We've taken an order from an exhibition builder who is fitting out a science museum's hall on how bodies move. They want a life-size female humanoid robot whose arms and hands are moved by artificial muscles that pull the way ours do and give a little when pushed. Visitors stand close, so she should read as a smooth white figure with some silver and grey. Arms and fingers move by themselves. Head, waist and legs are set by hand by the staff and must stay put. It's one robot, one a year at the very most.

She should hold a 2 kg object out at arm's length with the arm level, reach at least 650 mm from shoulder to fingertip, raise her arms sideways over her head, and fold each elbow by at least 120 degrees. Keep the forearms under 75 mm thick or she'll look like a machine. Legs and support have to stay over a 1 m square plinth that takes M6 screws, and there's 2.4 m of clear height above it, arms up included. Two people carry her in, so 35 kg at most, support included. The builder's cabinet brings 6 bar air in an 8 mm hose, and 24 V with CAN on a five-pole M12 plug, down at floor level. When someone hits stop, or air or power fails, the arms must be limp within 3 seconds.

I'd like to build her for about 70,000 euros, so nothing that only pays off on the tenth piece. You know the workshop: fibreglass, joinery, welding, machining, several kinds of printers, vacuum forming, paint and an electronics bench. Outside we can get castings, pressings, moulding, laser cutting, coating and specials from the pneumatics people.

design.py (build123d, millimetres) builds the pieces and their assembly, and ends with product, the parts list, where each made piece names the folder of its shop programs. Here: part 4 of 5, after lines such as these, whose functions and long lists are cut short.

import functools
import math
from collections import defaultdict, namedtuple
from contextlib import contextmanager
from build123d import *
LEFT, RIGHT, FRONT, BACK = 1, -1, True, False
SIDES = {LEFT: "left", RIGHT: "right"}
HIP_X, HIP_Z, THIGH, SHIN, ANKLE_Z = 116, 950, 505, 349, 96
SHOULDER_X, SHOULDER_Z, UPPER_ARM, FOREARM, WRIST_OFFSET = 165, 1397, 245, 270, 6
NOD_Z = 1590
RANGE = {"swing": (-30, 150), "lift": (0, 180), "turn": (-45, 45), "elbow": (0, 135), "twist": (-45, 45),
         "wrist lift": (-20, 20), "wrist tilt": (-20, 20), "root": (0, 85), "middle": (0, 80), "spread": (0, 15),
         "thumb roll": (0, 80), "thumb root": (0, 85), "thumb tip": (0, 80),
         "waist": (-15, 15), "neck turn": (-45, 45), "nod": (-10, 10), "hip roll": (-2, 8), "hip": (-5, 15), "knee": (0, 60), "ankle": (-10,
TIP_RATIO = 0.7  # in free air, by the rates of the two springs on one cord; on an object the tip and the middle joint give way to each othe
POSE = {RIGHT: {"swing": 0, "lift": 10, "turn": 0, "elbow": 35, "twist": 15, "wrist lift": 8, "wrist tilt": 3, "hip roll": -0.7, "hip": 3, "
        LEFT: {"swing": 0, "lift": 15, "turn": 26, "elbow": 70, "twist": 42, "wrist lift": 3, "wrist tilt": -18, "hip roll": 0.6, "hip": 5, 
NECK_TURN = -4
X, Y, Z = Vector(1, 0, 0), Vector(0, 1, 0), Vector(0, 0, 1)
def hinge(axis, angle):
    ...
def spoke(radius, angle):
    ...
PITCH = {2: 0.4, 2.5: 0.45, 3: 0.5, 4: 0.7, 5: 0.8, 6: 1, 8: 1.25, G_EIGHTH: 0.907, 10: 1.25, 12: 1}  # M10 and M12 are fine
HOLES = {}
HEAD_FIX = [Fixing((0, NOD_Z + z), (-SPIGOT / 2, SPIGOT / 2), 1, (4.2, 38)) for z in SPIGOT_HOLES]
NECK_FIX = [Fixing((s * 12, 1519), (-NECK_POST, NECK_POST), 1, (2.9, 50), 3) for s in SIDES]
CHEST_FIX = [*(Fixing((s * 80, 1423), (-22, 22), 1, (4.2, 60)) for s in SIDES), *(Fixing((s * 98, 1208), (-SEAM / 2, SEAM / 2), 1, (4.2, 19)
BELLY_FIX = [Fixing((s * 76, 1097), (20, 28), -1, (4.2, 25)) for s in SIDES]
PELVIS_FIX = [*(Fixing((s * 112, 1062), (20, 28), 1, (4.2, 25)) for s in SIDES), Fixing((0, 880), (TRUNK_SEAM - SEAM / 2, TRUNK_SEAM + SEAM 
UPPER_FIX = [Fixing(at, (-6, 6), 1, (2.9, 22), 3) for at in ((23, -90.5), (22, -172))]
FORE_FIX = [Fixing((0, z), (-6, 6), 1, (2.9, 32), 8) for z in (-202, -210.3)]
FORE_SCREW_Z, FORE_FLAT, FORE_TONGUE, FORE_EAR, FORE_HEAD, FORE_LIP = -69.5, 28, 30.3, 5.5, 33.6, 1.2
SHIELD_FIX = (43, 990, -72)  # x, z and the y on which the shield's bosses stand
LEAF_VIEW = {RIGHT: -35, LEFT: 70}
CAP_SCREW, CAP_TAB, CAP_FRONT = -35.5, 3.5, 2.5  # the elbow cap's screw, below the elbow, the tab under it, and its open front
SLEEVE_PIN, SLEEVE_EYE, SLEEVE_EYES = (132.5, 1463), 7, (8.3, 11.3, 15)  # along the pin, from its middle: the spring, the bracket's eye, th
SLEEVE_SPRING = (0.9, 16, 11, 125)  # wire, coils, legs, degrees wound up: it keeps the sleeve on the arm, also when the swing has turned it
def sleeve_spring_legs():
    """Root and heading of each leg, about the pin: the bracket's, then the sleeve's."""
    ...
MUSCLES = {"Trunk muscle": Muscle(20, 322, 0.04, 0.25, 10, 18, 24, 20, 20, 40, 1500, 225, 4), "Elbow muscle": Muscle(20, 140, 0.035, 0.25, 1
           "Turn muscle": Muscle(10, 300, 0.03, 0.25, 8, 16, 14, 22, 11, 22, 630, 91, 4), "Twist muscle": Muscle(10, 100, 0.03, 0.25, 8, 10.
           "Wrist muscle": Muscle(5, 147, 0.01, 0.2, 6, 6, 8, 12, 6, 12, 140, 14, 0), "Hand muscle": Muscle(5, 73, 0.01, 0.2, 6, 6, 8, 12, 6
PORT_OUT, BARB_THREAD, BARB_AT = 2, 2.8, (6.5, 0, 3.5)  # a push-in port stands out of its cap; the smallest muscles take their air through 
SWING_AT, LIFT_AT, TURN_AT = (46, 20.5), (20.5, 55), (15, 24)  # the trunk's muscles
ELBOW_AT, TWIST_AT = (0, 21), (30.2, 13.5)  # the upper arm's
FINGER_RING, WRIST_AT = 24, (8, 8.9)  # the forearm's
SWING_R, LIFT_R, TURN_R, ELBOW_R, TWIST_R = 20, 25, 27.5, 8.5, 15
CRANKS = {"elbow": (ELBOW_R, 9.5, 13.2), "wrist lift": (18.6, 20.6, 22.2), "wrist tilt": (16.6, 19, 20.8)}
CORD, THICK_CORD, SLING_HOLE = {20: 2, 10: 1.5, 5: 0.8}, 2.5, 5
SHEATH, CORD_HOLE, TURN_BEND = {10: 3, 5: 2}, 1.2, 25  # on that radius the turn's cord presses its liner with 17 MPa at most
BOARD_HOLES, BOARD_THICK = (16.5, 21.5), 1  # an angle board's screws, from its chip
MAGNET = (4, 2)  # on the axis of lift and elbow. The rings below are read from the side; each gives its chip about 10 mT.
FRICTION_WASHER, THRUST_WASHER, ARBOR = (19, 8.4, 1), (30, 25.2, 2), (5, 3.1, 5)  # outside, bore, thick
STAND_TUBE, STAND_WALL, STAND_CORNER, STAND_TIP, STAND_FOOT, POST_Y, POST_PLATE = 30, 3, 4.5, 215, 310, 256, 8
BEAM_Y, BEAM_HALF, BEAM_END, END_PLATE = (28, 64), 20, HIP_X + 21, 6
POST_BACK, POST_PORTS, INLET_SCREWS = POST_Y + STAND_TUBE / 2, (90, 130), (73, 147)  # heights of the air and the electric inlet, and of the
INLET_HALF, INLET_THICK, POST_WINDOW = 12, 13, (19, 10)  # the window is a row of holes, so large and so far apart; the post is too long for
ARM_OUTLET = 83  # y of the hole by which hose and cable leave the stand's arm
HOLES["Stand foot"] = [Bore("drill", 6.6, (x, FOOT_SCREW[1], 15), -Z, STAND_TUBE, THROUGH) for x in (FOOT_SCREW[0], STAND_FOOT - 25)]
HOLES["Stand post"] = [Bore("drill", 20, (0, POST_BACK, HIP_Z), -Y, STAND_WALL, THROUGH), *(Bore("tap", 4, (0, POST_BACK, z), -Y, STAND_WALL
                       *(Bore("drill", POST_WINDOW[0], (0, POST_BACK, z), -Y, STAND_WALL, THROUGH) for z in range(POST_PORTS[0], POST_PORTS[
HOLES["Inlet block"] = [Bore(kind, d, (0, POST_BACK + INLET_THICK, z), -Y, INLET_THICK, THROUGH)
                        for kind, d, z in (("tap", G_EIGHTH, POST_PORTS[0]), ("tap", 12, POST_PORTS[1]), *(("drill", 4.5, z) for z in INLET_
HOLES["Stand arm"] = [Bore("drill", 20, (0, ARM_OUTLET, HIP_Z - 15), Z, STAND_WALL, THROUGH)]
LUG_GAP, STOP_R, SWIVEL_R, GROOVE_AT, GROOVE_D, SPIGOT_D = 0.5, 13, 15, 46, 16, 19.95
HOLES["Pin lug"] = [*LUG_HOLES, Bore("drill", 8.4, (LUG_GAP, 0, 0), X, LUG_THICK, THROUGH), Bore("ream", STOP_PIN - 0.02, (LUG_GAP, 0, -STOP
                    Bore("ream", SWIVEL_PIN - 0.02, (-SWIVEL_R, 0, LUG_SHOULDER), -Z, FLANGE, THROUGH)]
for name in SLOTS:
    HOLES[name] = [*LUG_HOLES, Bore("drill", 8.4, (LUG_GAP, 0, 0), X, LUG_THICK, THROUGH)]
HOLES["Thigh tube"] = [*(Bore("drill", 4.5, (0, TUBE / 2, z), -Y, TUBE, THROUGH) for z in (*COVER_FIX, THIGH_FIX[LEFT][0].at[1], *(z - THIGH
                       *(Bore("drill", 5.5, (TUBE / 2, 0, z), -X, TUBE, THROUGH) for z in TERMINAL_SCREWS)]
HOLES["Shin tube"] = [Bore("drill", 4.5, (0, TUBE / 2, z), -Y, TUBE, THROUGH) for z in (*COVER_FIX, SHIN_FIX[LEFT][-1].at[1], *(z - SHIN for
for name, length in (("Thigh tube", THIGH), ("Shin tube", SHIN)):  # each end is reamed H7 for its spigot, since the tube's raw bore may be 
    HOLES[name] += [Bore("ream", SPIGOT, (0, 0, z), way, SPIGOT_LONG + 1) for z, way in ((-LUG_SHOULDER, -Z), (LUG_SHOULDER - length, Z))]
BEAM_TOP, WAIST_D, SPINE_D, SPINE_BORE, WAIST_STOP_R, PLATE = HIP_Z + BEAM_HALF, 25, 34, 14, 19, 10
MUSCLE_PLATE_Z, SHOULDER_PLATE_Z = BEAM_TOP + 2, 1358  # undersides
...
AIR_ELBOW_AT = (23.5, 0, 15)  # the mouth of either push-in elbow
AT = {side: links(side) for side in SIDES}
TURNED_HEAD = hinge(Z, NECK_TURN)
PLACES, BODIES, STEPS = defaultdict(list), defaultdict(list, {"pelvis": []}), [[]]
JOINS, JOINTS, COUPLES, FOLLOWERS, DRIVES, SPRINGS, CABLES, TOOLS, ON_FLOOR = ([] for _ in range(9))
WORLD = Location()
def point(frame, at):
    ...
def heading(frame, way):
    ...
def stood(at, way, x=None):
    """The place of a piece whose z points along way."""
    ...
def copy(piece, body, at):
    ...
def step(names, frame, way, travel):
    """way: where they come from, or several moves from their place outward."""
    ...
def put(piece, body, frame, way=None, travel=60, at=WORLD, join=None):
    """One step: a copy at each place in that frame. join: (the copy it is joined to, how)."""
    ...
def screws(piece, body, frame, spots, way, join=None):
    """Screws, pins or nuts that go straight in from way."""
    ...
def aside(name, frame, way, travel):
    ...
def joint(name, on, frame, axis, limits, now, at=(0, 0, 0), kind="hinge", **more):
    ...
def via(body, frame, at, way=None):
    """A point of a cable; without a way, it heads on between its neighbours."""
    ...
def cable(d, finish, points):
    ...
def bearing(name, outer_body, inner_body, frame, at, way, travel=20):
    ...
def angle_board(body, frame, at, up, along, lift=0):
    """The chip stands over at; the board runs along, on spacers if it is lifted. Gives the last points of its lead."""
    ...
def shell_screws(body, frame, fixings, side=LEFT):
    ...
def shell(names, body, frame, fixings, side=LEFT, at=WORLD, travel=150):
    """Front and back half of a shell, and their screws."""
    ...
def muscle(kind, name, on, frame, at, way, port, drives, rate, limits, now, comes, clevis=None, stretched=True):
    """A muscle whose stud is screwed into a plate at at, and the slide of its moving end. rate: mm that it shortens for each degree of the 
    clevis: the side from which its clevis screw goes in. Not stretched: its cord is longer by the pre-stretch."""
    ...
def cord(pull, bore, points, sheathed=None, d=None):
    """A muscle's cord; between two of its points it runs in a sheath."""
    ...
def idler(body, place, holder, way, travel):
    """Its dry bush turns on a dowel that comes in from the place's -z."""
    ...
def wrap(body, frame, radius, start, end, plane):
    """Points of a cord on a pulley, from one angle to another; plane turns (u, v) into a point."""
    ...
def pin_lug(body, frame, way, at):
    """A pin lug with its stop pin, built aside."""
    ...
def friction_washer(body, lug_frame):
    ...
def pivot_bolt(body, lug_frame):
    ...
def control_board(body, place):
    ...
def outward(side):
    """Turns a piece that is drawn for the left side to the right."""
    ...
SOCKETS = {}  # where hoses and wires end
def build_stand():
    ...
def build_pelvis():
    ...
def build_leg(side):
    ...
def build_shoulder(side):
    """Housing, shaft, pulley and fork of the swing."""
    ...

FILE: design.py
def trunk_muscles(side):
    """The three pairs that move one shoulder, with their cords."""
    at, pose, word, tall = AT[side], POSE[side], SIDES[side], MUSCLE_PLATE_TOP
    swing, lift, turn = (f"{word} {name}" for name in ("swing", "lift", "turn"))
    for s, place in ((-1, "front"), (1, "back")):
        pulls = {}
        for axis, kind, (x, y), radius, sense, port in (("turn", "Turn muscle", TURN_AT, TURN_R, s, (side, 0.75 * s, 0)), ("lift", "Trunk muscle", LIFT_AT, LIFT_R, s, (side, -0.3 * s, 0)),
                                                        ("swing", "Trunk muscle", SWING_AT, SWING_R, s, (side, -0.9 * s, 0))):
            pulls[axis] = muscle(kind, f"{word} {axis} muscle {place}", "waist", WORLD, (side * x, s * y, tall), Z, port, f"{word} {axis}", sense * math.radians(radius), RANGE[axis], pose[axis], Z,
                                 Y * s if kind == "Trunk muscle" else None)
            SOCKETS[side, axis, s] = pulls[axis].place
        cord(pulls["swing"], 20, [via("waist", WORLD, (side * SWING_AT[0], s * SWING_R, SHOULDER_Z), Z),
                                  *wrap(swing, at["swing"], SWING_R, 90 - 90 * s + pose["swing"], 90 + SWING_EYE - 8 * s, lambda u, v: (side * SWING_MID, u, v))], d=THICK_CORD)
        # The lift's cords pass through the swing's shaft, side by side at 90 degrees of swing, and fan out over the fork's idlers.
        up, (x, z), post_ = s, IDLER_AT, post_place(side, s)
        fan = math.degrees(math.asin((LIFT_R + IDLER_R) / math.hypot(x, z)) - math.atan2(z, -x))
        cord(pulls["lift"], 20, [via("waist", post_, (0, 0, POST_PIN_Z), Z), *wrap("waist", post_, IDLER_R, 0, 90, lambda u, v: (0, u - IDLER_R, POST_PIN_Z + v)),
                                 *wrap("waist", WORLD, IDLER_R, 135 - 1.5 * POST_SKEW, 270, lambda u, v: (side * (PAIR_X + u), s * (IDLER_APART + v), SHOULDER_Z)),
                                 via(swing, at["swing"], (side * x, 0, LIFT_CORD * up), X * side),
                                 *wrap(swing, at["swing"], IDLER_R, -90, fan - 90, lambda u, v: (side * (x + u), 0, up * (z + v))),
                                 via(swing, at["swing"], (side * spoke(LIFT_R, 90 + fan)[0], 0, up * spoke(LIFT_R, 90 + fan)[1]), (side * spoke(1, fan)[0], 0, up * spoke(1, fan)[1])),
                                 *wrap(lift, at["lift"], LIFT_R, 180 - (90 - fan) * up - pose["lift"], ANCHOR_ANGLES[up < 0] + 5 * up, lambda u, v: (side * u, 0, v))])
        # The turn's sheaths hang in a loop inside the chest, which gives them 145 of slack for the lift and the swing.
        # In it they cross between front and back, so that its bend is a wide one.
        loop = [((*TURN_AT, DECK - 5), Z), ((*TURN_AT, DECK), Z), ((40, 33.5, DECK + 27), (1, 0.38, 0)), ((90, 45, DECK + 9), (1, 0.05, -0.5)), ((115, 45, 1340), (0.1, 0, -1)),
                ((117 + 1.5 * s, 40, 1305), -Z), ((120 + 1.5 * s, 8, 1273 + 2 * s), (0.08, -1, 0)), ((120.5 + 1.5 * s, -24, 1303), (0, -0.1, 1))]
        bow = at["lift"] * Pos(side * TURN_EAR[0], -s * TURN_EAR_Y, TURN_Z - TURN_BEND) * hinge(Y * side, pose["lift"])
        cord(pulls["turn"], 10, [*(via("waist", WORLD, (side * x, s * y, z), (side * u, s * v, w)) for (x, y, z), (u, v, w) in loop), via("waist", bow, (-side * TURN_BEND, 0, 0), Z),
                                 *(via(lift, at["lift"], (side * x, -s * TURN_EAR_Y, TURN_Z), X * side) for x in (TURN_EAR[0], TURN_EAR[0] + 3)), via(lift, at["lift"], (0, -s * TURN_R, TURN_Z), X * side),
                                 *wrap(turn, at["turn"], TURN_R, pose["turn"] - 90 * s, -5 * s, lambda u, v: (side * u, v, TURN_Z))], (0, len(loop) + 2))


def build_trunk():
    forks = {}
    with aside("trunk", WORLD, Z, 60):
        spine = put("Spine", "waist", WORLD)
        put("Shoulder plate", "waist", WORLD, Z, 20)
        screws("Cap screw M5x16", "waist", WORLD, [(x, y, DECK - 5.5) for x, y in SPINE_SCREWS], Z)
        with aside("neck bracket", WORLD, Z, 20):
            bracket = put("Neck bracket", "waist", WORLD)
            for x, y in quartered((PAIR_X, IDLER_APART)):
                idler("waist", Pos(x, y, SHOULDER_Z), bracket, X * x, 40)
        screws("Cap screw M4x16", "waist", WORLD, [(x, y, SHOULDER_PLATE_Z) for x, y in NECK_SCREWS], -Z)
        for side, s in quartered((1, 1)):
            with aside(f"{SIDES[side]} idler post {'back' if s > 0 else 'front'}", WORLD, Z, 20):
                idler("waist", post_place(side, s) * stood((0, -IDLER_R, POST_PIN_Z), X, Y), put("Idler post", "waist", post_place(side, s)), X, 24)
        screws("Cap screw M5x16", "waist", WORLD, [(x, y, SHOULDER_PLATE_Z + 5.5) for x, y in POST_SPOTS], -Z)
        for side in SIDES:
            forks[side] = build_shoulder(side)
            hung = Pos(side * TERMINAL_X, 0, SHOULDER_PLATE_Z) * outward(side)
            with aside(f"{SIDES[side]} hand valves", WORLD, -Z, 40):
                put("Hand valve terminal", "waist", hung)
                control_board("waist", hung * terminal_board(HAND_TERMINAL))
                step([copy(f"P-clip {part}", "waist", hung * stood(CLIP_SCREW, Y, -Z) * Pos(-CLIP_HX, 0, 0)) for part in ("band", "liner")], hung, Y, 10)
                screws("Cap screw M5x12", "waist", hung, [Vector(CLIP_SCREW) + Y * (2 * CLIP_T + 0.2)], Y)
            screws("Cap screw M4x16", "waist", WORLD, [(side * TERMINAL_X, y, DECK) for y in HAND_TERMINAL_SCREWS], Z)
            SOCKETS[side, "hand terminal"] = hung
        with aside("muscle cluster", WORLD, -Z, 440):
            plate = put("Muscle plate", "waist", WORLD, join=(spine, "glue"))
            for side in SIDES:
                trunk_muscles(side)
        put("Dowel 5x10", "waist", WORLD, X, 14, stood((HUB_D / 2, 0, HUB_PIN_Z), -X), (plate, "press"))
        for side in SIDES:
            put("Swing guard", "waist", outward(side), Z, 70)
            screws("Cap screw M3x8", "waist", outward(side), [(x, y, HOUSING_TOP + GUARD_WALL) for x, y in GUARD_SCREWS], Z)
    lock = screws("Set screw M6x12", "pelvis", WORLD, [(0, -10.5 - 12, HIP_Z)], -Y)
    joint("waist", "pelvis", Pos(0, 0, BEAM_TOP), Z, RANGE["waist"], 0, holds_by=[lock, spine])
    return forks


def finger_joint(name, on, parent, seat, link, angle, limits, spring, magnet):
    """Hangs a link in the fork at seat, with its spring and pin; gives the link's frame and copy. magnet: the side (x) of its magnet, or 0."""
    frame, (x, y) = seat * hinge(X, angle), leg_at(spring)
    with aside(f"{name} link", frame, -Z, 20):
        made = put(link, name, frame)
        if magnet:
            put("Finger magnet", name, frame, X * magnet, 5, stood((magnet * (TONGUE - FINGER_MAGNET[2]), 0, 0), X * magnet), (made, "glue"))
    with aside(f"{name} spring", seat * hinge(X, angle / 2), Y, 15):
        coil = put(spring, on, seat)
        put("Arbor", on, seat, X, 8, stood((-ARBOR[2] / 2, 0, 0), X))
    wide = LINK_HALF - TAPER * (link == "Fingertip")
    put(f"Dowel 3x{2 * wide}", on, seat, X, 15, stood((-wide, 0, 0), X), (parent, "press"))
    SPRINGS.append({"copy": coil, "from": [on, point(seat, (x, y, SPRING_LEG))], "to": [name, point(frame, (-x, y, -SPRING_LEG))]})
    joint(name, on, seat, X, limits, angle)
    return frame, made


def build_digit(side, digit, root_at, routes):
    """One finger or the thumb, on its root. routes: for each driven joint, the way of its sheath from the root on, and of its bare cord."""
    pose, word, palm = POSE[side], SIDES[side], f"{SIDES[side]} wrist tilt"
    chain = [("root", "First link", FIRST, "Finger spring"), ("middle", "Middle link", MIDDLE, "Finger spring"), ("tip", "Fingertip", TIP, "Tip spring")]
    if digit == "index":
        chain.insert(0, ("spread", f"Knuckle {word}", KNUCKLE, "Spread spring"))
    if digit == "thumb":
        chain = [("thumb roll", f"Knuckle {word}", KNUCKLE, "Roll spring"), ("thumb root", "First link", FIRST, "Thumb spring"), ("thumb tip", "Thumb tip", TIP, "Finger spring")]
    on, seat, parent = palm, root_at, put("Index root" if digit == "index" else "Finger root", palm, root_at)
    socket, exit_ = [via(palm, root_at, (CORD_X, CORD_Y, z), -Z) for z in (ROOT, ROOT - ROOT_SOCKET)], via(palm, root_at, (CORD_X, CORD_Y, POCKET), -Z)
    passing = {x: [via(palm, root_at, (x, GROOVE_FLOOR + 1.1, z), -Z) for z in (ROOT, {"index": 2, "thumb": 6}.get(digit, PALM_EDGE))] for x in (-1, 1)}  # sheaths for joints further out
    for axis, link, length, spring in chain:
        name = f"{word} {axis}" if digit == "thumb" else f"{word} {digit} {axis}"
        limits = RANGE.get(axis) or [pose["tip"] + TIP_RATIO * (a - pose["middle"]) for a in RANGE["middle"]]
        frame, parent = finger_joint(name, on, parent, seat, link, pose[axis], limits, spring, {"tip": 0, "thumb root": 0, "spread": -side}.get(axis, 1))
        crook_ = seat * hinge(X, pose[axis] / 2)
        arch = 0.42 if pose[axis] < 20 else 0.15 * (pose[axis] < 40)  # over the spring's coil; from there on the cord stands free
        bare = [exit_, [*via(on, seat, (CORD_X / 2, CORD_Y + arch, POCKET - 2))[:2], heading(crook_, (-0.1, arch, -1))],
                [*via(name, frame, (-2.1, CORD_Y, KNOT_Z))[:2], heading(crook_, (-0.1, -arch, -1))]]
        if axis == "tip":  # the middle joint's cord runs on into the tip, and the two springs share its pull
            COUPLES.append({"follows": name, "drive": on, "ratio": TIP_RATIO, "cable": True})
            routes[on][1][-1:] = [via(on, seat, (CORD_X, CORD_Y, MIDDLE - POCKET), -Z), *bare]
        else:
            routes[name] = (socket, bare)
        if "Knuckle" in link:  # one sheath ends in it, the other passes round it
            socket, exit_ = [*passing[-side], *(via(name, frame, (0, KNUCKLE_Y, z), -Z) for z in (-KNUCKLE_MOUTH, 1 - POCKET - KNUCKLE_SOCKET))], via(name, frame, (0, KNUCKLE_Y, POCKET - length), -Z)
            before, y = ((side * 12, 1, 19), 1.5) if digit == "thumb" else ((side, GROOVE_FLOOR + 1.1, POCKET), 3.5)  # the thumb's comes along the flank of its root
            passing = {1: [*passing[side][:digit == "index"], via(palm, root_at, before, -Z), via(name, frame, (side * 8.2, y, -14), (0, -y, -6))]}
        else:
            socket, exit_ = [*passing[1], *(via(name, frame, (CORD_X, CORD_Y, z), -Z) for z in (-FIRST_MOUTH, 1 - POCKET - FIRST_SOCKET))], via(name, frame, (CORD_X, CORD_Y, POCKET - length), -Z)
        on, seat = name, frame * Pos(0, 0, -length) * hinge(Z, -90 * side * ("Knuckle" in link))
        if link == "First link":
            board = (name, frame)
    SOCKETS[side, digit] = angle_board(*board, (0, -LINK_R, -FIRST), -Y, Z)
    SOCKETS[side, digit, "board"] = board[0], board[1] * stood((0, -LINK_R, -FIRST), -Y, Z)


def build_hand(side):
    at, word = AT[side], SIDES[side]
    palm, frame, routes = f"{word} wrist tilt", at["wrist tilt"], {}

    def flat(y, thick):
        """A flat piece in the palm, from y toward the palm's side; turned over for the right hand."""
        return Pos(0, y + thick * (side == LEFT), 0) * stood((0, 0, 0), Y * -side, X * side)

    put("Back plate", palm, frame, at=flat(-LINK_HALF - BACK_PLATE, BACK_PLATE))
    roots = {name: Pos(side * x, 0, z) * hinge(Z, 90 * side * (name == "index")) for name, (x, z) in FINGERS.items()}
    for digit, place in {**roots, "thumb": Pos(side * THUMB[0], 0, THUMB[1]) * hinge(Y, THUMB_SLANT * side)}.items():
        with aside(f"{word} {digit}", frame, Y, 30):
            build_digit(side, digit, frame * place, routes)
    put("Palm post", palm, frame, Y, 20, [stood((side * x, -LINK_HALF, z), Y) for x, z in PALM_POSTS])
    SOCKETS[side, "wrist tilt"] = angle_board(palm, frame, (0, -LINK_HALF - BACK_PLATE, 0), -Y, -Z)
    with aside(f"{word} cross", frame, [Y * 2.3, Z * 30], 30):  # its horns are hooked over the plates
        lift, cross_at = f"{word} wrist lift", at["wrist lift"]
        cross = put("Wrist cross", lift, cross_at * outward(side))
        put("Dowel 5x18", lift, cross_at, Y, 22, stood((0, -9, -WRIST_OFFSET), Y), (cross, "press"))
        for way, face, z in ((X * side, CROSS_HALF, 0), (-Y, CROSS_HUB, -WRIST_OFFSET)):
            put("Wrist magnet", lift, cross_at, way, 5, stood(way * (face - WRIST_MAGNET[2]) + Z * z, way), (cross, "glue"))
    put("Palm plate", palm, frame, [Y * 2.3, -Z * 14, Y * 14], at=flat(LINK_HALF, PALM_PLATE))
    screws("Button screw M2.5x18", palm, frame, [(side * x, LINK_HALF + PALM_PLATE, z) for x, z in PALM_SCREWS], Y)
    board = frame * stood((0, -LINK_HALF - BACK_PLATE, 0), -Y, X)
    put(f"Palm board {word}", palm, board, Z, 8)
    screws("Cap screw M2x3", palm, board, [(side * x, y, BOARD_THICK) for x, y in PALM_BOARD_SCREWS], Z)
    SOCKETS[side, "palm"] = board
    TOOLS.append({"on": BODIES[palm][0], "at": point(frame, (0, 20, -60)), "payload_kg": 2})
    return routes


# The mean lever of a finger's cord, which stands off like a bow's string as the joint closes; at the middle joint it closes the tip as well
FINGER_ARM = {"root": 5.8, "middle": 9.5, "spread": 4.4, "thumb roll": 5.7, "thumb root": 5.8, "thumb tip": 5.7}


SLEEVE_END = (26.3, 52, -42)  # radius, angle and height at which the hoses of each half of the forearm leave their sleeve


def barb_place(x, y):
    """The elbow on the hand muscle at this spot. On the ring it points toward its sleeve, and inside it out through a gap of the ring."""
    m, angle = MUSCLES["Hand muscle"], math.degrees(math.atan2(y, abs(x)))
    u, v = spoke(1, angle + math.copysign(65, SLEEVE_END[1] - angle) if math.hypot(x, y) > FINGER_RING - 1 else 72 if y > 0 else -12)
    return stood((x, y, ANCHOR_PLATE[0] + m.stud_long), Z, (math.copysign(1, x) * u, v, 0))


def cord_peg(body, place, head, nut):
    put("Cord peg", body, place, Z, PEG_LONG + 2, Pos(0, 0, head))
    screws("Thin nut M5", body, place, [(0, 0, nut)], -Z)


def build_forearm(side):
    at, pose, word = AT[side], POSE[side], SIDES[side]
    elbow, twist, lift, tilt = (f"{word} {name}" for name in ("elbow", "twist", "wrist lift", "wrist tilt"))
    frame = at["forearm"]
    fork_ = put("Elbow fork", elbow, at["elbow"])
    rings = [bearing(name, elbow, twist, at["fork"], (0, 0, z), way, 50) for name, z, way in (("Twist bearing", ELBOW_FLOOR + 1.5, Z), ("Joint bearing", ELBOW_FOOT - 1.5, -Z))]
    with aside(f"{word} forearm core", frame, -Z, 40):
        spindle = put("Twist spindle", twist, frame)
        core = put("Forearm rod", twist, frame, -Z, 20)
        put("Dowel 3x14", twist, frame, X, 20, stood((-7, 0, ROD_PINS[0]), X), (spindle, "press"))
        # Round the ring from the palm's side: down the thumb's side, and up the other.
        fingers = [("thumb tip", 3), ("thumb root", 4), ("thumb roll", 5), ("index spread", 6), ("index middle", 7), ("index root", 8),
                   ("middle root", 9), ("middle middle", 10), ("ring root", 11), ("ring middle", 0), ("little root", 1), ("little middle", 2)]
        pulls = {}
        for name, k, sense in (("wrist lift", 0, 1), ("wrist tilt", 1, 1), ("wrist lift", 2, -1), ("wrist tilt", 3, -1)):
            (x, y), lever = WRIST_SPOTS[k], CRANKS[name][1]
            pulls[name, sense] = muscle("Wrist muscle", f"{word} {name} muscle {k // 2 + 1}", twist, frame, (side * x, y, ANCHOR_PLATE[0]), -Z, X, f"{word} {name}",
                                        sense * math.radians(lever), RANGE[name], pose[name], -Z), side * x, y
            put("Barb elbow", twist, frame, [Z * (BARB_THREAD + 0.2), Vector(side * x, y, 0) * 2], at=barb_place(side * x, y))
        for name, k in fingers:
            x, y = FINGER_SPOTS[k]
            axis = name if name.startswith("thumb") else name.split()[1]
            pulls[name] = muscle("Hand muscle", f"{word} {name} muscle", twist, frame, (side * x, y, ANCHOR_PLATE[0]), -Z, X, f"{word} {name}",
                                 math.radians(FINGER_ARM[axis]), RANGE[axis], pose[axis], -Z), side * x, y
        put("Barb elbow", twist, frame, Z, 8, [barb_place(x, y) for x, y in FINGER_SPOTS])
        with aside(f"{word} guide", frame, -Z, 85):
            put("Guide plate", twist, frame, join=(core, "press"))
            put("Thin nut M3", twist, frame, -Z, 5, [stood((x, y, GUIDE_PLATE[0]), -Z, (x, y, 0)) for x, y in FINGER_SPOTS])
            screws("Sheath adjuster", twist, frame, [(x, y, GUIDE_PLATE[0] - ADJUSTER_OUT) for x, y in FINGER_SPOTS], -Z)
        wrist = put("Wrist fork", twist, frame, -Z, 70, outward(side))
        put("Cord eyelet", twist, frame, -Z, 10, [Pos(x, y, WRIST_GUIDE[0]) for x, y in WRIST_SPOTS], (wrist, "glue"))
        put("Dowel 3x12", twist, frame, X, 40, stood((-6, 0, ROD_PINS[1]), X), (wrist, "press"))
    JOINS.extend(pair for outer, inner in rings for pair in ([outer, fork_, "press"], [inner, spindle, "press"]))
    put("Twist magnet", twist, frame, Z, 45, Pos(0, 0, ELBOW_FLOOR + 1.5), (spindle, "glue"))
    put("Turn washer", twist, frame, Z, 45, Pos(0, 0, TWIST_TOP))
    screws("Button screw M6x12", twist, frame, [(0, 0, TWIST_TOP + 1.6)], Z)
    with aside(f"{elbow} pulley", at["elbow"], Z, 40):
        pulley = put("Elbow pulley", elbow, at["elbow"])
        put(f"Elbow guard {word}", f"{word} turn", at["turn"] * outward(-side), X, 30, Pos(0, 0, -UPPER_ARM))
    put("Dowel 4x30", elbow, at["elbow"], X, 34, stood((-DRUM_HALF, *spoke(*ELBOW_CRANK)), X), (pulley, "press"))
    SOCKETS[side, "twist"] = angle_board(elbow, at["fork"], (-side * DRUM_HALF, 0, TWIST_CHIP), X * -side, -Z)
    with aside(f"{word} hand", at["wrist lift"], -Z, 40):
        routes = build_hand(side)
    put("Dowel 5x18", twist, frame, X, 40, stood((-WRIST_CHEEK, 0, -FOREARM), X), (wrist, "press"))
    SOCKETS[side, "wrist lift"] = angle_board(twist, frame, (side * WRIST_CHEEK, 0, -FOREARM), X * side, Z)
    for s in SIDES:
        cord_peg(tilt, at["wrist tilt"] * stood((s * TILT_PEG[0], 0, TILT_PEG[1]), Y, X), LINK_HALF + PALM_PLATE + 1, -LINK_HALF - BACK_PLATE)
    for s in SIDES:
        cord_peg(lift, at["wrist lift"] * stood((0, s * LIFT_PEG[0], LIFT_PEG[1]), X * side * s, Y), WRIST_AT[0] + PEG_EYE + 0.5, -CROSS_HALF)
    joint(twist, elbow, at["fork"], Z * -side, RANGE["twist"], pose["twist"])
    joint(lift, twist, at["wrist lift"], X, RANGE["wrist lift"], pose["wrist lift"])
    joint(tilt, lift, at["wrist tilt"], Y * side, RANGE["wrist tilt"], pose["wrist tilt"])
    u, v = spoke((PEG_D + CORD[5]) / 2, 30)  # where a cord lands on its peg
    for sense in (1, -1):
        for name, body, lands in (("wrist lift", lift, (side * sense * WRIST_AT[0], sense * (LIFT_PEG[0] + u), LIFT_PEG[1] + v)),
                                  ("wrist tilt", tilt, (-side * sense * (TILT_PEG[0] + u), 1.5, TILT_PEG[1] + v))):
            pull, x, y = pulls[name, sense]
            cord(pull, 5, [via(twist, frame, (x, y, WRIST_GUIDE[0] - 0.5), -Z), via(body, at[name], lands)])
    for k, (name, _) in enumerate(fingers):  # the sheaths pass the wrist in two bundles, close to the lift's axis
        (pull, x, y), (sheath, bare) = pulls[name], routes[f"{word} {name}"]
        row, out, lane = math.copysign(1, x), 2.2 * (k % 2), (1 - k % 6 // 2) * (2.2 if k < 6 else -2.2)
        bend = [via(tilt, at["wrist tilt"], (side * u, 0, z), (-side * lean, 0, -1)) for u, z, lean in ((-9.8, -20, 0), (-20, -33, 3.5))[:2 if "index" in name else name == "thumb tip"]]  # round the thumb's root
        angle, head = 19 + 0.55 * (math.degrees(math.atan2(abs(y), abs(x))) - 15), GUIDE_PLATE[0] - ADJUSTER_OUT - ADJUSTER[3]
        past = [via(twist, frame, (row * u, math.copysign(v, y), z)) for (u, v), z in ((spoke(20, angle), FORE_FIX[1].at[1]), (spoke(17, 0.6 * angle), WRIST_GUIDE[0]))]  # beside the shell's bosses and the collar
        cord(pull, 5, [*(via(twist, frame, (x, y, z), -Z) for z in (head + ADJUSTER[3] - 1, head)), *past, via(twist, frame, (row * ((11.5 if k < 6 else 14.2) + out), lane, 3 - FOREARM)),
                       via(tilt, at["wrist tilt"], (row * (9.3 + 0.6 * out if k < 6 else 12.8 + out), 1.4 * lane + 1, -5), -Z if k < 6 else None), *bend, *sheath, *bare], (0, 5 + len(bend) + len(sheath)))


def pivots(outer_body, inner_body, frame, way, holders):
    """Two flanged bearings in a fork's cheeks, and the shouldered screws that draw their inner rings against the hub."""
    heads = []
    for s, holder in zip((1, -1), holders):
        outer, _ = bearing("Joint bearing", outer_body, inner_body, frame, way * s * BEARING_OUT, way * s)
        JOINS.append([outer, holder, "press"])
        heads.append(put("Pivot screw", inner_body, frame, way * s, 22, stood(way * s * BEARING_OUT, way * s)))
    put("Magnet", inner_body, frame, way, 6, stood(way * (BEARING_OUT + PIVOT_HEAD - MAGNET[1]), way), (heads[0], "glue"))

def build_arm(side, swing_fork):
    at, pose, word = AT[side], POSE[side], SIDES[side]
    swing, lift, turn, elbow, twist = (f"{word} {name}" for name in ("swing", "lift", "turn", "elbow", "twist"))
    drum_at, frame = at["lift"] * outward(side), at["turn"] * outward(-side)
    with aside(f"{word} arm", at["swing"], X * side, 60):
        drum = put("Lift drum", lift, drum_at)
        for x, z in (spoke(ANCHOR_R, a) for a in ANCHOR_ANGLES):
            put("Dowel 3x30", lift, drum_at, Y, 34, stood((x, -DRUM_HALF, z), Y), (drum, "press"))
        rings = [bearing("Joint bearing", lift, turn, drum_at, (0, 0, z), way) for z, way in ((DRUM_SEAT + 1.5, Z), (DRUM_FLAT - 1.5, -Z))]
        SOCKETS[side, "sleeve plate"] = put("Sleeve plate", lift, drum_at, -Z, 15)
        screws("Cap screw M3x8", lift, drum_at, [(x, y, SLEEVE_PLATE_Z[0] + 3.2) for x, y in DRUM_SCREWS], -Z)
        SOCKETS[side, "turn"] = angle_board(lift, drum_at, (*TURN_CHIP, DRUM_FLAT), Z, -X)
        with aside(f"{word} upper arm", frame, -Z, 60):
            head = put("Arm head", turn, frame)
            put("Dowel 3x12", turn, frame, Z, 16, Pos(*TURN_EYE[:2], TURN_Z + 3 - 12), (head, "press"))
            put("Turn magnet", turn, frame, Z, 50, Pos(0, 0, TURN_Z + 3), (head, "glue"))
            pins = [(z + off, s) for z in BONE_SCREWS for off in BONE_PINS for s in SIDES]
            for z, s in pins[:4]:
                put("Dowel 3x12", turn, frame, X * s, 15, stood((s * (CHEEK[0] - 6.5), 0, z), X * s), (head, "press"))
            bones = [put("Inner bone", turn, frame, X, 30)]
            with aside(f"{word} tie", frame, -X, 30):
                tie = put("Bone tie", turn, frame)
                for z, s in pins[4:]:
                    put("Dowel 3x12", turn, frame, X * s, 15, stood((s * (CHEEK[0] - 6.5), 0, z), X * s), (tie, "press"))
            bones.append(put("Outer bone", turn, frame, -X, 30))
            for s in SIDES:
                screws("Cap screw M4x12", turn, frame, [(s * CHEEK[1], 0, z) for z in BONE_SCREWS], X * s)
            for s, place in ((-1, "front"), (1, "back")):
                pull = muscle("Elbow muscle", f"{word} elbow muscle {place}", turn, at["turn"], (0, s * ELBOW_AT[1], HEAD_PLATE[0]), -Z, (-side, 0.6 * s, 0), elbow,
                              -s * math.radians(CRANKS["elbow"][1]), RANGE["elbow"], pose["elbow"], [-Z * 9, Y * s * 50], X * -side, s < 0)  # the bent arm has no muscle to stretch
                SOCKETS[side, "elbow", s] = pull.place
                lands = pose["elbow"] - 90 + 68 * s
                leaves = ELBOW_CRANK[1] + s * math.degrees(math.acos(ELBOW_R / ELBOW_CRANK[0]))
                hub = [via(elbow, at["elbow"], (0, *spoke(ELBOW_R, a)), (0, *spoke(1, a - 90 * s))) for a in (lands, leaves) if (lands - leaves) * s > 0]
                cord(pull, 20, [*hub, via(elbow, at["elbow"], (0, *spoke(ELBOW_CRANK[0] - 1.6 * bool(hub), ELBOW_CRANK[1] + (6 if hub else 9) * s)))], d=THICK_CORD)
                x, y = -side * TWIST_AT[0], s * TWIST_AT[1]
                pull = muscle("Twist muscle", f"{word} twist muscle {place}", turn, at["turn"], (x, y, HEAD_PLATE[0]), -Z, (-side, 0, 0), twist,
                              -s * math.radians(TWIST_R), RANGE["twist"], pose["twist"], [-Z * 6.5, X * -side * 40])
                SOCKETS[side, "twist", s] = pull.place
                # Between their sockets the sheaths are free, and lie outside the pivot screw's head. They are long enough to cross the elbow's axis, so bending only slackens them.
                cord(pull, 10, [*(via(turn, at["turn"], (x, y, TWIST_STOP[0] + deep), -Z) for deep in (3, 0)), via(turn, at["turn"], (side * -27, 2 + s * 4, 23 - UPPER_ARM)),
                                via(turn, at["elbow"] * hinge(X, pose["elbow"] / 2), (side * -27.5, s * 1.6, 0)), via(elbow, at["fork"], (side * -25, s * 3 - 6, -24)),
                                via(elbow, at["fork"], (side * -26, s * 10, TWIST_Z + 12), (0, 0.28 * s, -1)),
                                *(via(elbow, at["fork"], (side * -u, s * TWIST_R, TWIST_Z), X * side) for u in (DRUM_HALF, DRUM_HALF - 3, 0)),
                                *wrap(twist, at["twist"], TWIST_R, 90 * s - pose["twist"], 172 * s, lambda u, v: (side * -u, v, TWIST_Z))], (0, 7))
            with aside(f"{word} forearm", at["turn"], -Z, 50):
                build_forearm(side)
            pivots(turn, elbow, frame * Pos(0, 0, -UPPER_ARM), -X, bones[::-1])
            screws("Shell screw 2.9x13", turn, frame, [(CHEEK[1], 0, GUARD_SCREW_Z - UPPER_ARM)], X)
            SOCKETS[side, "elbow"] = angle_board(turn, frame, (-CHEEK[1], 0, -UPPER_ARM), -X, Z, 5)
        JOINS.extend(pair for outer, inner in rings for pair in ([outer, drum, "press"], [inner, head, "press"]))
        put("Turn washer", turn, frame, Z, 15, Pos(0, 0, TURN_TOP))
        screws("Button screw M6x12", turn, frame, [(0, 0, TURN_TOP + 1.6)], Z)
        put("Drum cap", lift, drum_at, Z, 15)
        screws("Cap screw M3x8", lift, drum_at, [(x, y, CAP_SCREW_Z) for x, y in CAP_SCREWS], Z)
    fork_at = at["swing"] * outward(side)
    pivots(swing, lift, fork_at, Y, [swing_fork] * 2)
    SOCKETS[side, "lift"] = angle_board(swing, fork_at, (0, CHEEK[1], 0), Y, -X, 5)
    joint(lift, swing, at["swing"], Y * -side, RANGE["lift"], pose["lift"])
    joint(turn, lift, at["lift"], Z * -side, RANGE["turn"], pose["turn"])
    joint(elbow, turn, at["elbow"], -X, RANGE["elbow"], pose["elbow"])


def close_arm(side):
    at, word = AT[side], SIDES[side]
    put("Sleeve bracket", f"{word} swing", outward(side), Z, 20)
    screws("Cap screw M3x8", f"{word} swing", at["swing"] * outward(side), [(x, y, FORK_EAR + 3) for x, y in SLEEVE_SCREWS], Z)
    turn, (u, v) = f"{word} turn", spoke(1, LEAF_VIEW[side])
    for part, way, insert in (("front", -Y, word), ("back", Y, side == LEFT and "back")):
        with aside(f"{word} upper arm {part}", at["turn"], way, 50):
            skin_ = put(f"Upper arm {part} {word}", turn, at["turn"])
            if insert:
                put(f"Elbow insert {insert}", turn, at["turn"], -Z if side == LEFT else (side * v, -u, 0), 90, join=(skin_, "glue"))
    shell_screws(turn, at["turn"], UPPER_FIX, side)
    put(f"Elbow cap {word}", f"{word} elbow", at["elbow"], Y, 60)
    screws("Cap screw M3x8", f"{word} elbow", at["fork"], [(0, DRUM_HALF + CAP_TAB, CAP_SCREW)], Y)
    shell([f"Forearm {part} {word}" for part in ("front", "back")], f"{word} twist", at["twist"], FORE_FIX, side, travel=40)
    for s in SIDES:
        screws("Countersunk screw M3x12", f"{word} twist", at["twist"], [(s * FORE_HEAD, 0, FORE_SCREW_Z)], X * s)


def hang_sleeve(side):
    word, (x, z) = SIDES[side], SLEEVE_PIN
    swing, sleeve, pin = f"{word} swing", f"{word} sleeve", outward(side) * Pos(x, 0, z)
    spring = put("Sleeve spring", swing, pin, Z, 20)
    cover = put(f"Sleeve {word}", sleeve, WORLD, X * side, 110)
    put("Dowel 3x30", sleeve, pin, Y * side, 45, stood((0, -SLEEVE_EYES[-1], 0), Y), (cover, "glue"))
    tips = [point(pin, root + way * SLEEVE_SPRING[2]) for root, way in sleeve_spring_legs()]
    SPRINGS.append({"copy": spring, "from": [swing, tips[0]], "to": [sleeve, tips[1]]})
    joint(sleeve, swing, pin, -Y, RANGE["sleeve"], 0)
    FOLLOWERS.append({"joint": sleeve, "between": [*(f"{name} {word}-1" for name in ("Sleeve", *halved("Upper arm"))), SOCKETS[side, "sleeve plate"]], "toward": -1})


def build_head():
    upright = TURNED_HEAD * Pos(0, 0, NOD_Z)
    lug = pin_lug("neck turn", upright, Z, hinge(X, 180))
    lock = screws("Set screw M6x12", "waist", WORLD, [(0, GROOVE_D / 2 + 12, NOD_Z - GROOVE_AT)], Y)
    joint("neck turn", "waist", upright, Z, RANGE["neck turn"], NECK_TURN, holds_by=[lock, lug])
    washer = friction_washer("neck turn", upright * hinge(X, 180))
    slotted = put("Ankle lug", "nod", upright, -X, 20, hinge(Z, 180))
    pivot_bolt("neck turn", upright * hinge(X, 180))
    joint("nod", "neck turn", upright, X, RANGE["nod"], 0, holds_by=[washer, slotted])
    shell(["Neck front", "Neck back"], "waist", WORLD, NECK_FIX)
    shell(["Face", "Skull"], "nod", TURNED_HEAD, HEAD_FIX)


def close_trunk():
    with aside("pelvis front", WORLD, [-Y * 10, Z * 35 - Y * 20, -Y * 80], 110):  # tucked in behind the hip covers
        front = put("Pelvis front", "pelvis", WORLD)
        for side, word in SIDES.items():
            put(f"Hip liner {word}", "pelvis", WORLD, (-side, 1, 0), 80, join=(front, "glue"))
    put("Pelvis back", "pelvis", WORLD, [Y * 110, -Z * 220])
    shell_screws("pelvis", WORLD, PELVIS_FIX)
    x, z, y = SHIELD_FIX
    put("Pelvic shield", "pelvis", WORLD, -Y, 30)
    screws("Shell screw 2.9x9.5", "pelvis", WORLD, [(s * x, y - 3, z) for s in SIDES], -Y)
    shell(["Belly front", "Belly back"], "pelvis", WORLD, BELLY_FIX, travel=130)
    shell(["Chest front", "Chest back"], "waist", WORLD, CHEST_FIX, travel=130)
    for side in SIDES:
        hang_sleeve(side)


# ---------------------------------------------------------------- hoses and wires
HOSE, WIRE = "black plastic", "dark grey plastic"
# In the left upper arm, in plan: at its rim, beside the muscles, under them, over the elbow and at its axis
ARM_LANES = {1: [(-20, 28), (-23.5, 27), (-19, 25), (-19, 23), (-19.2, 19.5)], -1: [(-26.5, 27.5), (-30.3, 29), (-26, 23), (-25, 17), (-24.6, 11.4)],
             0: [(-15, 33), (-21, 33), (-15, 29), (-22, 23), (-24, 16)]}


def along(body, frame, *spots):
    return [via(body, frame, spot) for spot in spots]


def flipped(side, *spots):
    """Spots that are given for the left side."""
    return [(side * x, y, z) for x, y, z in spots]


def plug(body, board, spot, high=CONTROL_THICK, lead=15):
    """The last two points of a lead that comes down into an upright socket."""
    return [via(body, board, (*spot, high + lead)), via(body, board, (*spot, high + 1), -Z)]


def backward(points):
    return [[body, at, way and [-v for v in way]] for body, at, way in reversed(points)]


def nipple(body, kind, place):
    m = MUSCLES[kind]
    return via(body, place, (m.cap / 2 + PORT_OUT, 0, m.cap_long / 2), -X)


def up_the_post(x):
    return [via("pelvis", WORLD, (x, POST_Y + 4, HIP_Z - 34), Z),
            via("pelvis", WORLD, (x, POST_Y - 34, HIP_Z + 4), -Y), via("pelvis", WORLD, (x, ARM_OUTLET + 28, HIP_Z + 3), -Y), via("pelvis", WORLD, (x, ARM_OUTLET + 0.5, HIP_Z - 13.5), (0, -1, -1.7))]


def into_thigh(side, shift):
    """From under the pelvis, over the hip cover's rim and round the front of the thigh's tube."""
    return [*along("pelvis", WORLD, *flipped(side, (38, 34 - shift, HIP_Z - 31))),
            *along(f"{SIDES[side]} hip", AT[side]["hip"], *flipped(side, (-48, 4 - shift, -36), (-24, -42 - shift, -66), (18, -46 - shift, -84)))]


def up_the_spine(side, x, y):
    """Out of its top at the front (-1) or the back (1)."""
    return [via("pelvis", WORLD, (x, y, HIP_Z - BEAM_HALF), Z), via("waist", WORLD, (x, y, DECK - 3), Z), via("waist", WORLD, (x, side * 15, DECK + 11), Y * side)]


def feed_lines():
    """Air and the bus, from the post's foot to the four valve terminals."""
    low, high = DISTRIBUTOR[2]
    middle, body, hand = (low + high) / 2, {}, {}
    cable(8, HOSE, [via("pelvis", WORLD, (0, POST_BACK - AIR_ELBOW_AT[2], POST_PORTS[0] + AIR_ELBOW_AT[0]), Z), *up_the_post(-3),
                    via("pelvis", WORLD, (0, BEAM_Y[1], middle - 2), (0, -1, -0.2))])
    for side, word in SIDES.items():
        hip, hung = f"{word} hip", SOCKETS[side, "hand terminal"]
        cable(6, HOSE, [via("pelvis", WORLD, (side * DISTRIBUTOR[0][1], 49, middle), X * side), *into_thigh(side, 0),
                        via(hip, AT[side]["hip"], (side * 51, -24, TERMINAL_TOP), -Z)])
        cable(4, HOSE, [via("pelvis", WORLD, (side * 4, DISTRIBUTOR[1][0], middle - 3), -Y), via("pelvis", WORLD, (side * 3, 12, low), -Y), *up_the_spine(side, side * 2.6, 2),
                        *along("waist", outward(side), (3.5, 56, DECK + 8), (12, 72, DECK - 6), (38, 69, DECK - 15)), via("waist", hung, (-HAND_TERMINAL[0] / 2, 36, -12), X)])
        body[side], hand[side] = (hip, SOCKETS[side, "body terminal"] * BODY_BOARD), ("waist", hung * terminal_board(HAND_TERMINAL))

    def to_body(side, socket, shift):
        return [*into_thigh(side, shift), *along(body[side][0], AT[side]["hip"], (side * 66, -30 - shift, -112)), *plug(*body[side], PLUGS[socket])]

    cable(5, WIRE, [via("pelvis", WORLD, (0, POST_BACK + INLET_THICK - 6, POST_PORTS[1]), -Y), via("pelvis", WORLD, (3, POST_Y + 6.5, POST_PORTS[1] + 17), Z),
                    *up_the_post(4), *along("pelvis", WORLD, (24, 66, low + 4)), *to_body(LEFT, "bus in", 6)])
    cable(5, WIRE, [*backward(to_body(LEFT, "bus out", 11)), *to_body(RIGHT, "bus in", 6)])
    cable(5, WIRE, [*backward(to_body(RIGHT, "bus out", 11)), *along("pelvis", WORLD, (-10, 4, low - 2)), *up_the_spine(-1, 0, -3), *along("waist", WORLD, (0, -60, DECK + 11), (36, -70, DECK - 8)),
                    *plug(*hand[LEFT], PLUGS["bus in"])])
    cable(5, WIRE, [*backward(plug(*hand[LEFT], PLUGS["bus out"])), *along("waist", WORLD, (20, -71, 1336), (-22, -71, 1336), (-58, -44, 1332), (-63, -20, 1332), (-63, 20, 1332), (-55, 35, 1332), (-43, 44, 1334), (-42, 60, 1340)),
                    *plug(*hand[RIGHT], PLUGS["bus in"])])
    for on, board in (*body.values(), *hand.values()):  # a flat cable from each board's drivers to its valves
        cable(1, "grey plastic", [*backward(plug(on, board, PLUGS["valves"], lead=8)), *(via(on, board, (CONTROL_BOARD[0] / 2 + 0.6, 0, z), -Z) for z in (3, -BOARD_LIFT))])


def out_of_thigh(side, col, row):
    return [*along(f"{SIDES[side]} hip", AT[side]["hip"], *flipped(side, (24 + 5 * col, -20 - 4 * row, -92), (-8, -24 - 4.2 * row, -62 + 5 * col))),
            *along("pelvis", WORLD, (side * (76 + 4.4 * col), -12 - 4.4 * row, HIP_Z + 6))]


def up_the_trunk(side, col, row):
    """Beside the muscles."""
    return [via("waist", outward(side), (62 + 4.4 * col, 4.4 * row - 4.4, z), Z) for z in (1045, 1180)]


def service_loop(side, k):
    """The k-th of six lines that rise behind the hand's valve terminal, pass its clip, and hang in a loop before they enter the armpit.
    The loop gives them 150 of slack, which lift and swing draw out through the arm hole."""
    x, y, z = TERMINAL_X + CLIP_SCREW[0], CLIP_SCREW[1] + CLIP_T + CLIP_LINER + CLIP_D / 2, SHOULDER_PLATE_Z + CLIP_SCREW[2] + CLIP_HX
    u, v = spoke(3.8, 60 * k)
    # The bundle's middle, its heading, and what is across it.
    way = [((x - 19, y, 1275), Z, Y), ((x - 21, y, z - 17), Z, Y), ((x - 4, y, z), X, Y), ((x + 3, y, z), X, Y), ((x + 19, y, z - 17), -Z, Y), ((x + 16, y - 1, 1262), -Z, Y),
           ((101, 34, 1240), Vector(0.3, -1, 0), -Z), ((114.5, 20, 1268), Z, -Y), ((114.5, 18, 1300), Z, -Y)]
    return [via("waist", outward(side), Vector(at) + across * u + ahead.normalized().cross(across) * v, ahead) for at, ahead, across in way]


def body_hoses(side):
    word, at = SIDES[side], AT[side]
    ports = ((col, row) for row in range(5) for col in range(2))

    def from_port(col, row):
        return [via(f"{word} hip", at["hip"], (side * (26 + 14 * col), 20 - 10 * row, TERMINAL_TOP), Z), *out_of_thigh(side, col, row)]

    for axis, kind, s in ((axis, kind, s) for s in (1, -1) for axis, kind in (("swing", "Trunk muscle"), ("lift", "Trunk muscle"), ("turn", "Turn muscle"))):
        z = MUSCLE_PLATE_TOP + 18
        way = [(76, s * -6, z - 12)] if axis == "swing" else [*([(70, -4, z - 6), (63.5, 25, z)] if s > 0 else [(72, -26, z - 6)]), (54, s * 42, z), *([(38, s * 39.5, z - 2)] if axis == "turn" else [])]
        cable(4, HOSE, [*from_port(*next(ports)), *along("waist", WORLD, *flipped(side, *way)), nipple("waist", kind, SOCKETS[side, axis, s])])
    for k, (axis, s) in enumerate((axis, s) for s in (1, -1) for axis in ("elbow", "twist")):
        way = [(-42, s * 24, -58), (-28, s * 31, -58)] if axis == "elbow" else []
        cable(4, HOSE, [*from_port(*next(ports)), *up_the_trunk(side, k % 2, k // 2), *along("waist", outward(side), (72 + 4.4 * (k % 2), 18 + 4.4 * (k // 2), 1226)), *service_loop(side, k),
                        *along("waist", WORLD, (side * 117, side * 10 + s * (12 - 6 * (k % 2)), 1322)),
                        *along(f"{word} turn", at["turn"], *flipped(side, *way)), nipple(f"{word} turn", f"{axis.capitalize()} muscle", SOCKETS[side, axis, s])])


def down_the_arm(side, lane):
    """Behind the twist's muscles, in one of three lanes: the two braided sleeves', and the wires'. They pass behind the elbow's axis on its inner side, and its fold draws 45 of slack."""
    word, at, bend = SIDES[side], AT[side], POSE[side]["elbow"]
    top, beside, under, low, (x, radius) = ARM_LANES[lane]
    way = [((top[0] - 13, top[1] - 3, -52 + 2 * lane), (1, 0.2, 0)), ((*top, -68), -Z), ((*beside, -100), -Z), ((*beside, -135), -Z), ((*under, -182), None), ((*low, -216), None)]
    return [*(via(f"{word} turn", at["turn"], (side * u, v, w), ahead and (side * Vector(ahead).X, *tuple(ahead)[1:])) for (u, v, w), ahead in way),
            via(f"{word} turn", at["elbow"] * hinge(X, 0.7 * bend), (side * x, radius, 0), -Z)]


def hand_hoses(side):
    word, at = SIDES[side], AT[side]
    twist, forearm, (radius, start, high) = f"{word} twist", at["forearm"], SLEEVE_END
    for s in (1, -1):  # eight hoses in each loose sleeve, which hangs in a loop with 190 of slack under the armpit, and whose end goes round with the forearm
        x, y, mirror_ = TERMINAL_X + HOOD_AT[0], HOOD_AT[1], -side * s
        loop = [((x, y, SHOULDER_PLATE_Z - HOOD_HIGH), -Z), ((x - 1, y, 1252), -Z), ((105 + 4 * s, y - 21, 1230), -Y), ((115 + 2.9 * s, y - 42, 1262), Z), ((115.5 + 2 * s, y - 42, 1300), Z)]
        end = via(twist, forearm, (-mirror_ * spoke(radius, start)[0], spoke(radius, start)[1], high), -Z)
        cable(7, HOSE, [*(via("waist", WORLD, (side * u, -s * v, w), (0, -s * way.Y, way.Z)) for (u, v, w), way in loop), *down_the_arm(side, s),
                        *along(f"{word} elbow", at["fork"], (side * (2 * s - 23), 6.5 * s - 5.5, -11), (side * -20.5, s * 10.5 + 0.15 * POSE[side]["twist"] - 2, -27)), end])
        for k, (x, y) in enumerate((x, y) for x, y in FINGER_SPOTS + WRIST_SPOTS if x * mirror_ < 0):
            barb = barb_place(x, y)
            u, v, z = (barb * Pos(BARB_AT[0] + (10 if k > 5 else 0), 0, BARB_AT[2])).position
            angle = math.degrees(math.atan2(v, abs(u)))
            if k < 6 and abs(angle - start) < 25:  # it swings out, and comes down on its elbow
                u, v, _ = (barb * Pos(BARB_AT[0] + 6, 0, 0)).position
                round_ = [via(twist, forearm, Vector(u, v, 0).normalized() * 29.5 + Z * (z + 6.5), -Z)]
            else:
                lane, low = ((27.8, 2.4), (29.8, 2.2), (30.3, 4.2))[k % 3]  # close to the plate, clear of the upper arm's muscle when the elbow folds
                round_ = wrap(twist, forearm, lane, start, angle + 30, lambda u, v: (-mirror_ * u, v, z - low)) if start - angle > 45 else []
            cable(2, HOSE, [end, *round_, *([via(twist, forearm * barb, (BARB_AT[0] + 7, 0, BARB_AT[2]), -X)] if k > 5 else []), via(twist, forearm * barb, BARB_AT, -X)])


def sensor_leads(side):
    word, at = SIDES[side], AT[side]
    hip, lift, turn, twist, palm = (f"{word} {name}" for name in ("hip", "lift", "turn", "twist", "wrist tilt"))
    outer, loop = outward(side), service_loop(side, 4)
    cable(3.5, WIRE, [*backward(plug(hip, SOCKETS[side, "body terminal"] * BODY_BOARD, PLUGS["sensors"])), *along(hip, at["hip"], *flipped(side, (76, 0, -150), (58, -16, -112))),
                      *out_of_thigh(side, 2, 0), *up_the_trunk(side, 0, 2), *along("waist", outer, (72, 27, 1226)), *loop[:2]])
    # The swing's lead leaves the loom before its clip, the other four at the armpit. The lift's lies in a bow round its axis, which takes up the half turn.
    cable(3.2, WIRE, loop[1:])
    cable(1.6, WIRE, [loop[1], *along("waist", outer, (68, 48, 1350), (84, 40, 1378), (94, 30, 1388)), *SOCKETS[side, "swing"]])
    ways = {"lift": [*along(lift, at["lift"] * outer, (-52, 20, -40), (-36, 31, -27), (-14, 36, -23), (6, 35, -18)), *along(f"{word} swing", at["swing"] * outer, (14, 34, 2), (4, 34, 15), (-8, 31, 14))],
            "turn": along(lift, at["lift"] * outer, (-52, 18, -41), (-36, 29, -25), (-18, 35, -20)),
            "elbow": [*down_the_arm(side, 0)[:4], *along(turn, at["turn"], *flipped(side, (-19, 26, -166), (-11, 9, -178), (0, 0, -181), (12, 8 * side, -187), (22, 9 * side, -202), (23, 7 * side, -224)))],
            "twist": [*down_the_arm(side, 0), *along(f"{word} elbow", at["fork"], (side * -22, side * -8 - 5, -17))]}
    for axis, way in ways.items():
        cable(1.6, WIRE, [loop[-1], *way, *SOCKETS[side, axis]])
    board, forearm = SOCKETS[side, "palm"], at["forearm"]
    spots = {name: (side * x, y) for name, (x, y) in PALM_PLUGS.items()}
    cable(2.5, WIRE, [*backward(plug("waist", SOCKETS[side, "hand terminal"] * terminal_board(HAND_TERMINAL), PLUGS["sensors"], lead=10)), *along("waist", outer, (68, -52, 1256), (80, -20, 1252), (76, 34, 1252)),
                      *service_loop(side, 5), *down_the_arm(side, 0), via(twist, forearm, (-22, 16, -36)),
                      *(via(twist, forearm, (-r, 0, z), -Z) for r, z in ((30.3, -66), (27.6, -100), (27.4, -140), (GUIDE_RIM - 1.6, GUIDE_PLATE[0]))),
                      *along(twist, forearm, (-19, -8, FORE_FIX[0].at[1]), (-16, -10, WRIST_GUIDE[0])),
                      *along(palm, at["wrist tilt"], (-13, -13, 8), (-3, -18, -24)), *plug(palm, board, spots["wrist"], BOARD_THICK, 7)])
    over = along(twist, forearm, (11.5, -6, 12 - FOREARM), (11.5, 7, 13.5 - FOREARM), (11.5, 11.5, 11 - FOREARM)) if side == LEFT else []  # there the lift's socket faces the palm
    for axis, way in (("wrist lift", [*along(palm, at["wrist tilt"], (side * 13, -17, -22), (side * 12, -13.5, 3)), *over]), ("wrist tilt", along(palm, at["wrist tilt"], (-13, -16, -22)))):
        cable(1.2, WIRE, [*backward(plug(palm, board, spots[axis], BOARD_THICK, 8)), *way, *SOCKETS[side, axis]])
    for digit in (*FINGERS, "thumb"):
        on, finger_board = SOCKETS[side, digit, "board"]
        round_ = along(palm, at["wrist tilt"], (side * -50, -16, -36), (side * -70, -2, -40)) if digit == "thumb" else []
        cable(1.2, WIRE, [*backward(plug(palm, board, spots[digit], BOARD_THICK, 6)), *round_, *along(on, finger_board, (36, -5, 9)), *SOCKETS[side, digit]])


def build():
    build_stand()
    build_pelvis()
    forks = build_trunk()
    for side in SIDES:
        build_leg(side)
        build_arm(side, forks[side])
        close_arm(side)
    close_trunk()
    build_head()
    feed_lines()
    for side in SIDES:
        body_hoses(side)
        hand_hoses(side)
        sensor_leads(side)


# ---------------------------------------------------------------- the product
ALUMINIUM = "aluminium 6061-T6"
# Screws in tapped holes of the arms and hands go in with medium thread locker, bearings' rings with retaining compound. The pins of wrists and fingers run in MoS2 grease.
STANDARDS = {"Cap screw": "ISO4762", "Button screw": "ISO7380", "Set screw": "ISO4026", "Countersunk screw": "ISO10642", "Shell screw": "TAPPING", "Lock nut": "ISO10511", "Thin nut": "ISO4035"}


def made(material, finish, *names):
    return {name: {"folder": name.lower().replace(" ", "_"), "material": material, "finish": finish} for name in names}


def paired(*names):
    return [f"{name} {word}" for name in names for word in SIDES.values()]


def halved(*names):
    return [f"{name} {word}" for name in names for word in ("front", "back")]


def thread(male, d, start, end):
    return {"male": male, "d": d, "pitch": PITCH[d], "from": list(start), "to": list(end)}

def tapped(piece):
    return [thread(False, hole.d, hole.at, Vector(hole.at) + hole.along * hole.deep) for hole in HOLES[piece] if hole.kind == "tap"]


def bought(name, material, finish, grams, **more):
    return {"bought": name, "material": material, "finish": finish, "grams": grams, **more}
